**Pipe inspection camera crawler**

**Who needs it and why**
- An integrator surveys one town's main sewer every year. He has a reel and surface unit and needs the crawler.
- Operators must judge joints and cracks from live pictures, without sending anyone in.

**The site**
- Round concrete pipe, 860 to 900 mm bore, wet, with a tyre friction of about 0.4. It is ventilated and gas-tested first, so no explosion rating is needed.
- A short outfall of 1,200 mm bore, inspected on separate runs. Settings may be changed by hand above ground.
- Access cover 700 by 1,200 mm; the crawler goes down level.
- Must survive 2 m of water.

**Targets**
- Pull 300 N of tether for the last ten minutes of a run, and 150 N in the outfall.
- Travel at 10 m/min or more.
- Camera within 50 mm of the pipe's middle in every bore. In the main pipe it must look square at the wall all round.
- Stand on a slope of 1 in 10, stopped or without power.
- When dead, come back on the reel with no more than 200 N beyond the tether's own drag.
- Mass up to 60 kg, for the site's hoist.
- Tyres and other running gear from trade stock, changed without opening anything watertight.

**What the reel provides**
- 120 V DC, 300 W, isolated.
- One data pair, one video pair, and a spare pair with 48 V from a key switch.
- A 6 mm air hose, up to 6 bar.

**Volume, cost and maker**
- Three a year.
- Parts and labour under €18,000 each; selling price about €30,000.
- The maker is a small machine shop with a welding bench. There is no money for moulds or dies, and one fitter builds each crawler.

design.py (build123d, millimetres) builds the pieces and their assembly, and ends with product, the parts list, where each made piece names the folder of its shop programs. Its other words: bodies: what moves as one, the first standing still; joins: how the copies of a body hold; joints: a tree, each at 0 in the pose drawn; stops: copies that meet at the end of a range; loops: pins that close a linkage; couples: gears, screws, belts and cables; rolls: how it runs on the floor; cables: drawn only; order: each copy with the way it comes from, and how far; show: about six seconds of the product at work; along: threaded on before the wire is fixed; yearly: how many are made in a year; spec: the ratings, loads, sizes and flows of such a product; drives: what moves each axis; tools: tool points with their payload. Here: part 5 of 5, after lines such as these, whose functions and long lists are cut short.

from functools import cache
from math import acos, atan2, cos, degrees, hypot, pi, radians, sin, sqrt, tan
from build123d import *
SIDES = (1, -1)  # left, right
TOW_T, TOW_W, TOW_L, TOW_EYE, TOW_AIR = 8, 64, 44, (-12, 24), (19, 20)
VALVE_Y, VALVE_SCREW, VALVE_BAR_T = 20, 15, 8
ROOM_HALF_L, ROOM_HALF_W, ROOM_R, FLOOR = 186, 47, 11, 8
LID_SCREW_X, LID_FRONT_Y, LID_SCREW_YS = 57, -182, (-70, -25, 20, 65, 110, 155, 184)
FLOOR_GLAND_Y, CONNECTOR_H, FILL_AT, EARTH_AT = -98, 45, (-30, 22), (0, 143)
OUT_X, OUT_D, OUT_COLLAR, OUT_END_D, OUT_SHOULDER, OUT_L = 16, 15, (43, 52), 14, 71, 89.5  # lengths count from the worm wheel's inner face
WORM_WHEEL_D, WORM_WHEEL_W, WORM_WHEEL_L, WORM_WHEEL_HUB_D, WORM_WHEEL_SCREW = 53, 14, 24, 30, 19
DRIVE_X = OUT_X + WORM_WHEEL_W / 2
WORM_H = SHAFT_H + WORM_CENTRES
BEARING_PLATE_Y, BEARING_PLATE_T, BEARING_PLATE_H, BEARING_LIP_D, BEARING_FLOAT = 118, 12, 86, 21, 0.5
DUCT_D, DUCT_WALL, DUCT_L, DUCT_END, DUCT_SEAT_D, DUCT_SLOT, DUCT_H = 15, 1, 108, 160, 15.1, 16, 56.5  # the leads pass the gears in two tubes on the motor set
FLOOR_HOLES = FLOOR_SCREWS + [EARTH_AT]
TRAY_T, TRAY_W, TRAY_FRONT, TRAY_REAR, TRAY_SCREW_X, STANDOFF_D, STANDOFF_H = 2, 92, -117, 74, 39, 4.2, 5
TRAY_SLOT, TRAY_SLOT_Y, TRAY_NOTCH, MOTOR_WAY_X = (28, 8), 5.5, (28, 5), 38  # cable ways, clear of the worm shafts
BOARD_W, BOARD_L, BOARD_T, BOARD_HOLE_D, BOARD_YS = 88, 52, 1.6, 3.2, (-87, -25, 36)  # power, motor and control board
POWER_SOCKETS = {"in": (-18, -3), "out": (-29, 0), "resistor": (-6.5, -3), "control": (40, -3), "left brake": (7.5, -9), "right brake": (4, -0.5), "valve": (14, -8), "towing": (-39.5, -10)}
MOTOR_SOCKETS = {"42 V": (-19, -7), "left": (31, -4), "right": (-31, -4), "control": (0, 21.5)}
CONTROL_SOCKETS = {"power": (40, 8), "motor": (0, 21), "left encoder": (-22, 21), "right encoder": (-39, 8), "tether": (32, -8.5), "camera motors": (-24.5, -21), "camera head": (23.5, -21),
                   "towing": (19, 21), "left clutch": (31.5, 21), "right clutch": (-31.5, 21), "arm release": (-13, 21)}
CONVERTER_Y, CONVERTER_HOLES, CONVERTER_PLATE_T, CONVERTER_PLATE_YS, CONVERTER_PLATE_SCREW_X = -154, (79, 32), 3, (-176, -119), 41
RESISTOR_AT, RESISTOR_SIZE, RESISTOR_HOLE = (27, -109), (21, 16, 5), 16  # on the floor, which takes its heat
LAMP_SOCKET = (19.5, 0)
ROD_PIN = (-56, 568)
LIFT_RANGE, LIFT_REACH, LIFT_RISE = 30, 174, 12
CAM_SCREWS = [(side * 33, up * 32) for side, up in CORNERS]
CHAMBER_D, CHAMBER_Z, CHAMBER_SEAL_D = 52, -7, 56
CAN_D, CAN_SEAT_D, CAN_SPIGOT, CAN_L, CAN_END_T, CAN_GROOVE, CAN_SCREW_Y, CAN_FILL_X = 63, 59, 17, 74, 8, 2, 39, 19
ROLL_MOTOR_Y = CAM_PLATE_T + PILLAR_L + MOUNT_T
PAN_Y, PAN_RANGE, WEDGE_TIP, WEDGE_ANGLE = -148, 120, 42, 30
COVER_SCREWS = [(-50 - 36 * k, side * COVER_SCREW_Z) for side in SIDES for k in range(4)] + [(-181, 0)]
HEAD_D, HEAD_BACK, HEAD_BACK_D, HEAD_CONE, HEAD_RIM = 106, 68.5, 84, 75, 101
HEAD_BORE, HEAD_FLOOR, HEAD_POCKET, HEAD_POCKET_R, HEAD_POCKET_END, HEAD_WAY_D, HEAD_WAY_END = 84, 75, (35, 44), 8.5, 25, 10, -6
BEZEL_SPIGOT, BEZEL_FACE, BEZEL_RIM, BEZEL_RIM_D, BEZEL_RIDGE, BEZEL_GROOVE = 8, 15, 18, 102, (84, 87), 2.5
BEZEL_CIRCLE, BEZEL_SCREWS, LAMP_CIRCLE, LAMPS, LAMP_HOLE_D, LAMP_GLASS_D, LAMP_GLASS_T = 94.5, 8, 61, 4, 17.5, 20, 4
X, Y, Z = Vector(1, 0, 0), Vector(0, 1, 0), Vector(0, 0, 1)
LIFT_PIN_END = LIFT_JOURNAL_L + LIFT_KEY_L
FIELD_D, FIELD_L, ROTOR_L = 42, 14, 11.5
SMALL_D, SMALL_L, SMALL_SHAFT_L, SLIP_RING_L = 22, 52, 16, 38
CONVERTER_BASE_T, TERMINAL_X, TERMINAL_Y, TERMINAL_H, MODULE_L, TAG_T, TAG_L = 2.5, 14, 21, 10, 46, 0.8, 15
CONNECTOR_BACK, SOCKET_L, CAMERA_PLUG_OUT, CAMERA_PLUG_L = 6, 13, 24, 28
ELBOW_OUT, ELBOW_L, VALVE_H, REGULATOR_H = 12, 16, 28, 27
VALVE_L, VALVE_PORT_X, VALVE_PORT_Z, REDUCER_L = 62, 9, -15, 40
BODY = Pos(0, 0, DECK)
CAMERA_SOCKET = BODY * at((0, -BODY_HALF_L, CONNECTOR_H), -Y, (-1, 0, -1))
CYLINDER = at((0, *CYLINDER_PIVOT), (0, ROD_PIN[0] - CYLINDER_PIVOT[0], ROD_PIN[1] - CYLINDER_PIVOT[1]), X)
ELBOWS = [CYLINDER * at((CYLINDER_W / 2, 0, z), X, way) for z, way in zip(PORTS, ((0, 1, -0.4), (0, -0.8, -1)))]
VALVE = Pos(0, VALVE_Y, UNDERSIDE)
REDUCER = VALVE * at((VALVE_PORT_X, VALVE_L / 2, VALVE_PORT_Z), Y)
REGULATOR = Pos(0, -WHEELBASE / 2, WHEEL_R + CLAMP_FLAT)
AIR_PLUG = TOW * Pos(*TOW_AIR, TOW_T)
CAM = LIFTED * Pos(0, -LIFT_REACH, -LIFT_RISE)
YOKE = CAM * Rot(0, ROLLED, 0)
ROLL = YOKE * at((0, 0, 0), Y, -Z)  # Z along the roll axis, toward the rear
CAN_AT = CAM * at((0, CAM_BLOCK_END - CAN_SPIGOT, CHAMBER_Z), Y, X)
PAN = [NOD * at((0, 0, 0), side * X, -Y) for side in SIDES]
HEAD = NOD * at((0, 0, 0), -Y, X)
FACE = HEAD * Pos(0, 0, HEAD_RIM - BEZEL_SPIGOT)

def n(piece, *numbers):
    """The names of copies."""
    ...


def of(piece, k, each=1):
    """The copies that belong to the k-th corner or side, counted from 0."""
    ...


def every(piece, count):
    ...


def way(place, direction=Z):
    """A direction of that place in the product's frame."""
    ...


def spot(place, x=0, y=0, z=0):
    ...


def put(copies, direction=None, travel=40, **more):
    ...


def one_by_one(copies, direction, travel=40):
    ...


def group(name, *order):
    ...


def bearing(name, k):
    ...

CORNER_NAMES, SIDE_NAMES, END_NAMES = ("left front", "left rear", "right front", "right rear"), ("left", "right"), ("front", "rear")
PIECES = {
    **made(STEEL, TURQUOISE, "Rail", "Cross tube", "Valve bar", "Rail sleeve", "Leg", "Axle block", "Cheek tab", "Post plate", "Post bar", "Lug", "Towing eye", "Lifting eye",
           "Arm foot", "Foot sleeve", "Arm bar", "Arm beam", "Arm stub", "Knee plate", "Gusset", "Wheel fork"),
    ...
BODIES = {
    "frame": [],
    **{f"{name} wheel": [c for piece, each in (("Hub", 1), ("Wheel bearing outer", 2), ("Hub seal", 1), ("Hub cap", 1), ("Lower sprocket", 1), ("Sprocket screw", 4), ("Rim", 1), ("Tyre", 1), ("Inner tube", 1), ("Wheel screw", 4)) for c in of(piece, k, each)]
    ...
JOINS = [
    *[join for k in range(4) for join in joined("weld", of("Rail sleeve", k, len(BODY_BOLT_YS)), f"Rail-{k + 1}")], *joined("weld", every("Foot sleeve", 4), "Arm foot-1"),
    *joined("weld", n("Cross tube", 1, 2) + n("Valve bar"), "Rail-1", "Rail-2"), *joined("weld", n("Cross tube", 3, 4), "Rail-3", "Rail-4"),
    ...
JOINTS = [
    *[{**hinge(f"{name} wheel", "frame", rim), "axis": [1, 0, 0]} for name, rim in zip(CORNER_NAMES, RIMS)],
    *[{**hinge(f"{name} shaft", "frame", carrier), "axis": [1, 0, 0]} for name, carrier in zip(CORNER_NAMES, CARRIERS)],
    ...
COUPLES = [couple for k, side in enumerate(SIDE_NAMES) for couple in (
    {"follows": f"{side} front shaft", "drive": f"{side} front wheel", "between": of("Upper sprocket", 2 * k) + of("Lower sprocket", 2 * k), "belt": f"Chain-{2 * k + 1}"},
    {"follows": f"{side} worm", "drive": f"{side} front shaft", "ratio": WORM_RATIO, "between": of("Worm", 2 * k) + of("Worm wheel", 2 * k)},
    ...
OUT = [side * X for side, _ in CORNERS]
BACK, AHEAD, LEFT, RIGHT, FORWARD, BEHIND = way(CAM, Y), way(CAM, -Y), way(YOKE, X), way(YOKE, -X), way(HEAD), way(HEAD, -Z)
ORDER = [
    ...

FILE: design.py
    group("tractor", put(["Housing-1"]), put(["Tie rod-1"], X, 130), put(every("Floor seal", len(FLOOR_HOLES)), -Z), put(["Earth screw-1"], -Z), *one_by_one(["Earth tag-1", "Earth nut-1"], Z, 110),
          *one_by_one(["Resistor seal-1", "Resistor screw-1"], -Z), *one_by_one(["Brake resistor-1", "Resistor washer-1", "Resistor nut-1"], Z, 110),
          *[step for k, name in enumerate(CORNER_NAMES) for step in (put([f"@{name} cartridge"], OUT[k], 60), put(of("Carrier screw", k, 4), OUT[k]))],
          *[put(of("Worm wheel", k), path=[list(OUT[k] * -(OUT_X + WORM_WHEEL_L / 2)), [0, 0, 110]]) for k in range(4)], put(every("Worm wheel clip", 4), Z, 90), put(every("Worm wheel screw", 4), Z, 90),
          put(["Tether connector-1", "Fill valve-1"], Y), put(["Camera socket-1"], -Y), put(["Gland-1"], -Z),
          put(["@motor set"], Z, 110), put(["@worm set"], Z, 110), put(every("End shim", 2), Z, 50), put(n("Wall seal", 1, 2), -Y), put(n("Wall seal", 3, 4), Y), put(n("Wall screw", 1, 2), -Y), put(n("Wall screw", 3, 4), Y),
          put(every("Floor screw", 6), -Z), put(["@converter"], Z), put(every("Converter plate screw", 2), Z), put(["@tray"], Z), put(every("Tray screw", 4), Z),
          put(["Lid seal-1"], Z), put(["@lid"], Z), put(every("Lid screw", 2 + 2 * len(LID_SCREW_YS)), Z)),
    put(["@tractor"], path=[[0, 0, 5], [0, -26, 0], [0, 0, 170]]), put(every("Body washer", 6), -Z), put(every("Body screw", 6), -Z, 60), put(every("Tab shim", 2), Z), put(["Tab screw-1"], X), put(["Tab screw-2"], -X),
    put(["Air plug-1"], Z), put(["@foot"], Z), put(every("Foot screw", 4), Z, 50),

    put(every("Axle", 2), X, 330), put(every("Axle set screw", 4), -Z),
    *[step for k, name in enumerate(CORNER_NAMES) for step in (
        group(f"{name} hub", put(of("Hub", k)), put(bearing("Wheel", 2 * k + 1), -OUT[k]), put(of("Hub seal", k), -OUT[k]), put(of("Bearing spacer", k), OUT[k], 110), put(bearing("Wheel", 2 * k + 2), OUT[k], 50),
              put(of("Lower sprocket", k), -OUT[k]), put(of("Sprocket screw", k, 4), -OUT[k])),
        group(f"{name} guard", put(of("Guard plate", k)), put(of("Guard post", k, 2), OUT[k]), put(of("Guard post screw", k, 2), -OUT[k])),
        put([f"@{name} guard"], OUT[k], 130), put(of("Guard plate screw", k, 4), OUT[k]),
        put([f"@{name} hub"], OUT[k], 160), put(of("Axle nut", k), OUT[k]), put(of("Hub cap", k), OUT[k]),
        put(of("Sprocket key", k), Z, 20), put(of("Upper sprocket", k), OUT[k]), put(of("End washer", k), OUT[k]), put(of("End screw", k), OUT[k]), put(of("End washer screw", k, 3), OUT[k]), put(of("Chain", k), in_place="wound"),
        group(f"{name} guard cover", put(of("Guard face", k)), put(of("Guard rim", k), -OUT[k])),
        put([f"@{name} guard cover"], OUT[k], 100), put(of("Guard screw", k, 2), OUT[k]),
        put(of("Rim", k) + of("Tyre", k) + of("Inner tube", k), OUT[k], 60), put(of("Wheel screw", k, 4), OUT[k], 90))],
    put(["Axle clamp-1"], Z, 30), put(["Axle clamp-2"], -Z), put(["Clamp screw-1"], Z), put(["Clamp screw-2"], -Z), put(["Regulator-1"], Z, 20),

    group("module", put(["Camera bracket-1"]), put(["Camera module-1"], BEHIND), put(every("Module screw", 2), FORWARD)),
    group("face", put(["Bezel-1"]), put(["Window seal-1"], FORWARD), put(["Window-1"], FORWARD), put(["Lens ring-1"], FORWARD), put(["Lamp board-1"], BEHIND), put(every("Lamp board screw", LAMPS), BEHIND),
          put(every("Reflector", LAMPS), FORWARD), put(every("Lamp seal", LAMPS), FORWARD), put(every("Lamp glass", LAMPS), FORWARD), put(["Lamp cover-1"], FORWARD), put(every("Lamp cover screw", LAMPS), FORWARD), put(["Bezel seal-1"], in_place="opened")),
    group("pan drive", put(["Pan motor mount-1"]), put(["Pinion bush-3"], LEFT), put(["Camera motor-2", "Camera motor shaft-2"], RIGHT), put(of("Camera motor screw", 1, 2), LEFT), put(["Pan pinion-1"], LEFT)),
    group("left cover", put(["Side cover-1"]), put(["Pinion bush-4"], RIGHT)),
    group("roll drive", put(["Roll motor mount-1"]), put(["Pinion bush-1"], AHEAD), put(["Camera motor-1", "Camera motor shaft-1"], BACK), put(["Slip ring-1", "Slip ring rotor-1"], BACK),
          put(of("Camera motor screw", 0, 2) + every("Slip ring screw", 2), AHEAD), put(["Roll pinion-1"], AHEAD)),
    group("roll bearings", put(["Roll housing-1"]), put(["Pinion bush-2"], BACK), put(bearing("Roll", 1), AHEAD), put(["Roll seal-1"], AHEAD), put(bearing("Roll", 2), BACK)),
    group("can", put(["Motor can-1"]), put(["Chamber seal-2"], in_place="opened"), put(["Gland-2", "Fill valve-2"], BACK)),
    group("pan shaft", put(["Pan shaft-1"]), put(["Neck seal-1"], in_place="opened")),
    group("trunnion", put(["Pan trunnion-1"]), put(["Neck seal-2"], in_place="opened"), put(["Lead bush-1"], RIGHT)),
    group("camera", put(["Camera yoke-1"]), put(["Pan seal-1"], LEFT), put(["Pan seal-2"], RIGHT), put(bearing("Pan", 1), LEFT), put(bearing("Pan", 2), RIGHT), put(["Idler pin-1", *every("Yoke dowel", 4)], LEFT),
          put(["Camera head-1"], FORWARD, 90), put(["@pan shaft"], LEFT), put(["@trunnion"], RIGHT), put(["Pan clip-1"], BEHIND, 20), *[put(of("Head set screw", k), way(PAN[k], Y), 50) for k in range(2)],
          put(["@module"], FORWARD, 80), put(every("Bracket screw", 2) + n("Head desiccant"), FORWARD), put(["@face"], FORWARD), put(every("Bezel screw", BEZEL_SCREWS), FORWARD),
          *one_by_one(["Pan gear-1", "Pan gear washer-1", "Pan gear screw-1"], LEFT), put(["@pan drive"], LEFT, 70), put(every("Pan mount screw", 2), LEFT), put(["Idler gear-1"], LEFT),
          put(["Flange seal-1"], BACK), put(["Roll shaft-1"], BACK), put(every("Flange screw", 4), BACK), put(["Roll collar-1"], BACK, 70), put(["@roll bearings"], BACK, 60),
          put(["Roll gear-1"], BACK), put(["Roll gear screw-1"], way(ROLL, Y), 10), put(["Roll clip-1"], way(YOKE), 20), put(every("Pillar", 2), BACK), put(["@roll drive"], BACK), put(every("Pillar screw", 2), BACK, 70),
          put(["Chamber seal-1"], BACK, 90), put(["Camera block-1"], BACK, 90),
          *[put(of("Roll housing screw", k), path=[way(CAM, -18 * Y), way(CAM, Vector(x, 0, z))]) for k, (x, z) in enumerate(CAM_SCREWS)],
          put(["@can"], BACK, 80), put(["Can screw-1"], X), put(["Can screw-2"], -X),
          *[step for k, (cover, out) in enumerate((("@left cover", LEFT), ("Side cover-2", RIGHT))) for step in (put(of("Cover seal", k), out), put([cover], out), put(of("Cover screw", k, len(COVER_SCREWS)), out))],
          put(["Lift link-1"], X), put(["Link screw-1"], X), put(["Lift link-2"], -X), put(["Link screw-2"], -X)),
    put(["@camera"], AHEAD, 140), put(every("Friction washer", 2), Z),
    *[step for k, side in enumerate(SIDES) for step in (put(of("Lift pin", k), path=[[-side * (LIFT_PIN_END + 1), 0, 0], [0, 0, 60]]), *one_by_one(of("Lift spring", k) + of("Lift washer", k) + of("Lift screw", k), side * X))],
    put(["Camera plug-1"], path=[[0, -SOCKET_L, 0], [0, 0, 100]]),

    group("cylinder", put(["Cylinder barrel-1", "Cylinder head-1", "Cylinder rod-1"]), put(every("Cylinder screw", 4), way(CYLINDER), 70)),
    put(["@cylinder"], Z, 60), put(every("Eye spacer", 2), Z), put(["Pivot pin-2"], X, 140), put(["@arm"], Z, 90), put(["Pivot pin-1"], X, 140), put(n("Eye spacer", 3, 5), X), put(n("Eye spacer", 4, 6), -X),
    put(n("Pivot washer", 1, 3), X), put(n("Pivot washer", 2, 4), -X), put(n("Pivot nut", 1, 3), X), put(n("Pivot nut", 2, 4), -X),
    put(["Rod pin-1"], X), put(every("Rod clip", 2), Y, 20), put(every("Elbow", 2), X),
]


def corners_of(legs):
    """The (body, point) pairs of (body, place, points) legs, and the headings from each point to the next."""
    points = [(body, (place * Pos(point)).position) for body, place, *spots in legs for point in spots]
    return points, [(b - a).normalized() for (_, a), (_, b) in zip(points, points[1:])]


def drawn(d, finish, stations):
    return {"d": d, "finish": finish, "through": [[body, [round(v, 2) for v in point], [round(v, 3) for v in heading]] for body, point, heading in stations]}


def cable(d, finish, *legs):
    """A cable that hangs through its points; at each it heads from the one before to the next."""
    points, runs = corners_of(legs)
    headings = [runs[0], *[(a + b).normalized() for a, b in zip(runs, runs[1:])], runs[-1]]
    return drawn(d, finish, [(*point, heading) for point, heading in zip(points, headings)])


def laced(d, finish, *legs):
    """A lead in straight runs, which rounds each corner at three diameters."""
    points, runs = corners_of(legs)
    stations = [(*points[0], runs[0])]
    for (body, corner), a, b in zip(points[1:], runs, runs[1:]):
        reach = 3 * d * tan(radians(a.get_angle(b) / 2))
        stations += [(body, corner - a * reach, a), (body, corner + b * reach, b)]
    return drawn(d, finish, stations + [(*points[-1], runs[-1])])


# Rails:
#   120 V DC, 2.5 A, isolated: from the surface unit, which holds its fuse, its insulation monitor and the latching stop button; by the tether connector to the converter
#   42 V, 6 A: from the converter to the power board (fuse F1), on to the motor board
#   12 V, 4 A: from the step-down converter on the power board; each branch that leaves the hull has a very fast fuse in clips: head 2 A, camera motors 1 A, valve 0.5 A
#   3.3 V, 0.1 A: from the regulators on the control and lamp boards; the camera's encoders have one of their own
#   48 V, 0.4 A, for towing: on a pair of its own in the tether, from the surface unit's key switch, which is off in use
# Loads:
#   drive motors, 2.2 A each, limited to 3.9 A by their driver: an H-bridge each on the motor board, by the motor leads; the controller holds their draw under 5 A, by duty and speed
#   brake resistor, 8.2 A in pulses: the chopper on the power board, by the resistor lead; it holds the rail at 46 V, under the motor driver's 52, while the motors feed back
#   brakes, 0.35 A each, and the two valve coils, 0.17 A each: low-side switches on the power board, by the brake and valve leads
#   clutch release coils, 0.17 A each: the towing pair, by the towing lead, sockets on the control board and the clutch leads
#   the valve's lowering coil while towing, 0.05 A at 48 V: the towing pair, by the arm release lead and a 12 V regulator and switch of its own on the power board
#   wheel encoders: control board, by the encoder leads; the body's pressure, temperature and tilt sensors: on the control board
#   roll and pan motors, 0.25 A each, with their encoders: dual H-bridge on the control board, by pigtails, camera socket and camera cable (pan through the slip ring)
#   camera module, 0.25 A, and lamp board, 1.2 A on doubled pins and rings: control board, by the camera cable, the slip ring and the head leads
#   the head's gravity sensor, which gives roll and pan their zero, and its pressure sensor: on the lamp board, by a serial pair in the head leads
#   video: on a screened pair with pins and rings of its own to the control board's line driver, and from there balanced, by the signal lead
#   commands (RS-485): control board, by the signal lead; a watchdog stops the drives when commands cease, and they are derated above 60 C in the body
# The stop button, or any loss of supply, closes the brakes on the engaged clutches and centres the valve, which vents both sides of the cylinder: the arm is then free to lift by hand.
# Air, up to 6 bar: air plug, regulator, valve, throttling elbows, cylinder. One coil presses the crown wheel up. The other lowers the arm while its button is held,
# through the reducer: at 1 bar the beam closes on the cylinder with 65 N of air and 20 N of its own weight.
# The towing key lowers the arm too, without the controller or its supply, so that the crown wheel can't wedge at a pipe joint as the reel pulls a dead crawler back.
# Body and camera hold dry gas at 0.5 bar, each by its own fill valve. The boards are conformally coated.
# Leads are laced together at the cable ways and hoses are tied to the frame; cores, board plugs and ties are not drawn
LEAD, POWER_LEAD, DATA_LEAD, HOSE, HERE = "black rubber", "red plastic", "grey plastic", "white plastic", Pos(0, 0, 0)
PLUG_H, OVER_H = 101, 110.2  # the top of a PH plug, and the leads' run under the lid
SIDE_PLUG_H, SIDE_PLUG_L, CRIMP_DEPTH = 97, 17, 6  # a VH plug lies flat, and ends so far from its pads; its lead ends inside it
NOTCH_Y, TETHER_Y, PIGTAIL_Y, RESISTOR_H = TRAY_FRONT + 1.5, ROOM_HALF_L - CONNECTOR_BACK, 3 - ROOM_HALF_L, FLOOR + RESISTOR_SIZE[2] / 2
TERMINALS = [(side * TERMINAL_X, CONVERTER_Y + TERMINAL_Y, FLOOR + BEARING_PLATE_H + CONVERTER_PLATE_T + TERMINAL_H) for side in SIDES]  # 120 V, 42 V
POWER, MOTOR, CONTROL = ({name: (x, y + middle) for name, (x, y) in sockets.items()} for sockets, middle in zip((POWER_SOCKETS, MOTOR_SOCKETS, CONTROL_SOCKETS), BOARD_YS))
inside = lambda d, finish, *points: laced(d, finish, ("frame", BODY, *points))
from_top = lambda socket: [(*socket, PLUG_H), (*socket, OVER_H)]
from_side = lambda socket, end, straight=4.5: [(socket[0], socket[1] + end * (SIDE_PLUG_L + out), SIDE_PLUG_H) for out in (-CRIMP_DEPTH, straight)]
from_tether = lambda x, z, drop: [(x, TETHER_Y, z - drop), (x, TETHER_Y - 3, z - drop), (x, DUCT_END + 3, z)]
from_field = lambda x: [(x, BEARING_PLATE_Y - FIELD_L / 2, z) for z in (WORM_H + sqrt(FIELD_D ** 2 / 4 - (abs(x) - DRIVE_X) ** 2), OVER_H)]
down_slot = lambda x, end, z: [(x, TRAY_SLOT_Y + 2 * end, OVER_H), (x, TRAY_SLOT_Y + 2 * end, z)]
down_notch = lambda x, z: [(x, NOTCH_Y, OVER_H), (x, NOTCH_Y, z)]
CABLES = [
    inside(4, POWER_LEAD, *from_tether(2.2, 53.6, 7), (2.2, 40, 53.6), (0, -20, 70.5), (0, -72, 70.5), (10.5, NOTCH_Y, 70.5), (10.5, NOTCH_Y, TERMINALS[0][2]), TERMINALS[0]),  # 120 V
    inside(2.5, "green and yellow plastic", (-3, TETHER_Y, 40), (-3, 168, 40), (0, 168, FLOOR + 2.2), (0, EARTH_AT[1] + TAG_L, FLOOR + 2.2)),  # earth, to its own stud
    inside(3, DATA_LEAD, *from_tether(2, 59, 8), (2, 48, 59), (6.8, 28, 68), *down_slot(6.8, 1, 68)[::-1], *from_top(CONTROL["tether"])[::-1]),  # signal
    inside(2, LEAD, *from_tether(-2, 59, 8), (-2, 49, 59), (3.5, 28, 73), *down_slot(3.5, 1, 73)[::-1], *from_top(CONTROL["towing"])[::-1]),  # towing
    inside(2, LEAD, *from_top(CONTROL["arm release"]), *from_top(POWER["towing"])[::-1]),  # arm release
    *[inside(2, LEAD, *from_field(CONTROL[f"{name} clutch"][0]), *from_top(CONTROL[f"{name} clutch"])[::-1]) for name in SIDE_NAMES],  # clutches
    inside(4, POWER_LEAD, TERMINALS[1], (TERMINALS[1][0], TERMINALS[1][1] + 4, TERMINALS[1][2]), *from_side(POWER["in"], -1)[::-1]),  # 42 V
    inside(4, POWER_LEAD, *from_side(POWER["out"], 1), *from_side(MOTOR["42 V"], -1)[::-1]),
    *[inside(4, POWER_LEAD, *from_side(MOTOR[name], 1, 3.5), (side * MOTOR_WAY_X, TRAY_SLOT_Y + 1, 98.9), (side * MOTOR_WAY_X, TRAY_SLOT_Y, 66), (side * 36, -10, 51.3)) for side, name in zip(SIDES, SIDE_NAMES)],  # motors
    inside(2.5, POWER_LEAD, from_side(POWER["resistor"], -1)[0], *[(POWER["resistor"][0], NOTCH_Y, z) for z in (SIDE_PLUG_H, 72)], (-11, NOTCH_Y, 60), (-8, RESISTOR_AT[1], RESISTOR_H),
           (RESISTOR_AT[0] - RESISTOR_HOLE, RESISTOR_AT[1], RESISTOR_H)),  # brake resistor
    *[inside(2.5, LEAD, *from_top(CONTROL[f"{name} encoder"]), *down_slot(x, 1, 76), (side * 3.5, -66, 76), (side * 13, -80, 65), (side * 19, -97, 62), (side * 19, -97, 50.5)) for side, name, x in zip(SIDES, SIDE_NAMES, (-3.5, -6.8))],
    *[inside(2.5, LEAD, *from_top(POWER[f"{name} brake"]), *down_notch(side * 3, 71), (side * 12, -104, 62), (side * 13, -86, 53.4)) for side, name in zip(SIDES, SIDE_NAMES)],  # brakes
    inside(3, DATA_LEAD, *from_top(POWER["control"]), *from_top(CONTROL["power"])[::-1]),
    inside(3, DATA_LEAD, *from_top(MOTOR["control"]), *from_top(CONTROL["motor"])[::-1]),
    inside(3, LEAD, *from_top(POWER["valve"]), *down_notch(6.5, 72), (11, NOTCH_Y, 60), (11, NOTCH_Y, 50), (0, -112, 38), (0, FLOOR_GLAND_Y, 22), (0, FLOOR_GLAND_Y, -47), (0, VALVE_Y - 60, -47)),  # valve
    *[inside(3, DATA_LEAD, *from_top(CONTROL[name]), *down_slot(x, -1, z), (-2, -30, z), (-2, -DUCT_END - 2, z), (-2, PIGTAIL_Y + 4, end_z), (-2, PIGTAIL_Y, end_z))
      for name, x, z, end_z in (("camera motors", -10, 59, 46.8), ("camera head", 10, 55.5, 43.2))],  # the camera socket's pigtails
    laced(5, LEAD, ("frame", CAMERA_SOCKET, (CAMERA_PLUG_L, 0, CAMERA_PLUG_OUT), (CAMERA_PLUG_L + 17, 0, CAMERA_PLUG_OUT)), ("frame", BODY, (-32, -251, 13), (14, -251, 13)),
          ("camera lift", CAN_AT, (0, 0, CAN_L + 43), (0, 0, CAN_L - CAN_END_T))),  # the loop between the cheeks gives the slack that the raised lift needs
    cable(2.5, LEAD, ("camera lift", CAM, (0, 92, CHAMBER_Z + 1), (0, 82, -2.5), (0, ROLL_MOTOR_Y + SLIP_RING_L, 0))),  # to the slip ring
    *[cable(2, LEAD, ("camera lift", CAM, (side * 1.2, 92.5, CHAMBER_Z - 1), (side * 2, 89.5, -13), (side * 3, ROLL_MOTOR_Y + SMALL_L, -17))) for side in SIDES],  # roll motor and its encoder
    *[cable(2, LEAD, ("camera roll", YOKE, (1.5, 19.5, 1.1 * side), (1.5, -10, 1.1 * side), (1.5, -48, 1.1 * side), (0, -57, 2 * side + 1), (-10, -61, 2 * side + 2), (-20, -66.5, 2 * side + 2))) for side in SIDES],  # pan motor and its encoder
    laced(2, LEAD, ("camera roll", YOKE, (-1.5, 19.5, 0), (-1.5, -55, 0), (-36, -57, -3), (-36, -129, -3), (-39.5, PAN_Y + 7.5, 0), (-39.5, PAN_Y - 0.3, 0)),
          ("camera pan", HEAD, (2, 0, -0.3), (2, 0, HEAD_FLOOR - MODULE_L))),  # head leads
    laced(1, LEAD, ("camera pan", HEAD, (6, 0, HEAD_FLOOR - MODULE_L), (6, 0, HEAD_POCKET_END + 1), (16.3, 0, HEAD_POCKET_END + 1), (16.3, 0, 78), (*LAMP_SOCKET, 82), (*LAMP_SOCKET, HEAD_RIM - BEZEL_SPIGOT - BOARD_T - 6))),  # a ribbon loops on from the module's plug to the lamp board
    cable(6, HOSE, ("cylinder", ELBOWS[0], (ELBOW_L - 2, 0, ELBOW_OUT), (ELBOW_L + 8, 0, ELBOW_OUT)), ("cylinder", HERE, (36, 66, 567), (36, 104, 578), (37, 135, 562), (43, 152, 528), (54, 156, 490)),
          ("frame", HERE, (57, 178, 456), (57, 222, 450), (50, 244, 424), (30, 236, 360), (24, 228, 300), (22, 205, 270), (13, 150, 265)), ("frame", REDUCER, (0, 0, REDUCER_L + 10), (0, 0, REDUCER_L - 4))),  # to the rod side
    cable(6, HOSE, ("cylinder", ELBOWS[1], (ELBOW_L - 6, 0, ELBOW_OUT), (ELBOW_L + 2, 0, ELBOW_OUT)),
          ("frame", HERE, (41.5, 196, 453.5), (46, 213, 449.5), (44, 235, 444), (34, 247, 416), (20, 242, 360), (12, 232, 300), (-6, 208, 270), (-11, 150, 264)), ("frame", VALVE, (-VALVE_PORT_X, VALVE_L / 2, VALVE_PORT_Z))),  # to the piston side
    cable(6, HOSE, ("frame", HERE, (17, VALVE_Y, 268), (40, VALVE_Y + 2, 270), (60, 62, 256), (62, 92, 218), (58, 60, 182), (36, -20, 172), (6, -120, 180)), ("frame", REGULATOR, (0, 24, REGULATOR_H))),  # regulator to valve
    cable(6, HOSE, ("frame", AIR_PLUG, (0, 0, -TOW_T), (0, 0, -20)), ("frame", HERE, (10, 290, 262), (-10, 220, 240), (-18, 60, 236), (-14, -100, 222), (-8, -168, 205)), ("frame", REGULATOR, (-8, 20, REGULATOR_H + 13))),  # air supply
]

product = {
    "name": "Pipe inspection camera crawler",
    "yearly": 3,
    "pieces": PIECES,
    "bodies": BODIES,
    "joins": JOINS,
    "joints": JOINTS,
    "stops": [{"joint": "camera lift", "at": angle, "between": ["Lift link-1", "Housing-1"]} for angle in (0, LIFT_RANGE)],
    "loops": [{"between": ["rod", "arm"], "at": [0, *ROD_PIN], "axis": [1, 0, 0]}],
    "couples": COUPLES,
    "rolls": {"along": [0, -1, 0], "wheels": [[f"{name} wheel", f"Tyre-{k + 1}"] for k, name in enumerate(CORNER_NAMES)]},
    "drives": [
        # 0.29 N m at the motor, 178:1, of which 48 % passes gearhead, worms and chains. Each motor turns both wheels of its side.
        # Springs close the brake and keep the clutch engaged, so a dead crawler stands; the towing pair frees the wheels for the reel to pull.
        *[{"joint": f"{side} front wheel", "by": of("Drive motor", k) + of("Drive motor shaft", k), "rated": 25, "peak": 43, "speed": 92, "brake": True} for k, side in enumerate(SIDE_NAMES)],
        # 4 bar and 6 bar on a lever of 116 mm at its shortest; the elbows set the speed
        {"joint": "arm", "by": ["Cylinder barrel-1", "Cylinder rod-1"], "rated": 36, "peak": 54, "speed": 13},
        {"joint": "camera roll", "by": ["Camera motor-1", "Camera motor shaft-1"], "rated": 2, "peak": 3, "speed": 30},
        {"joint": "camera pan", "by": ["Camera motor-2", "Camera motor shaft-2"], "rated": 2, "peak": 3.5, "speed": 25},
    ],
    "tools": [{"on": "Bezel-1", "at": spot(FACE, z=BEZEL_FACE), "payload_kg": 0}],
    "cables": CABLES,
    "order": ORDER,
    "show": [
        {"move": {"arm": 22}, "seconds": 1.2}, {"light": True, "seconds": 0.3}, {"move": {"roll": 400}, "seconds": 2},
        {"move": {"camera pan": -75, "camera lift": 15}, "seconds": 1.2}, {"move": {"camera roll": 360}, "seconds": 2}, {"move": {"camera pan": 0, "camera lift": 0, "arm": 0}, "seconds": 1},
    ],
    "spec": {"grams": 53000, "volts": 120, "watts": 300},
}
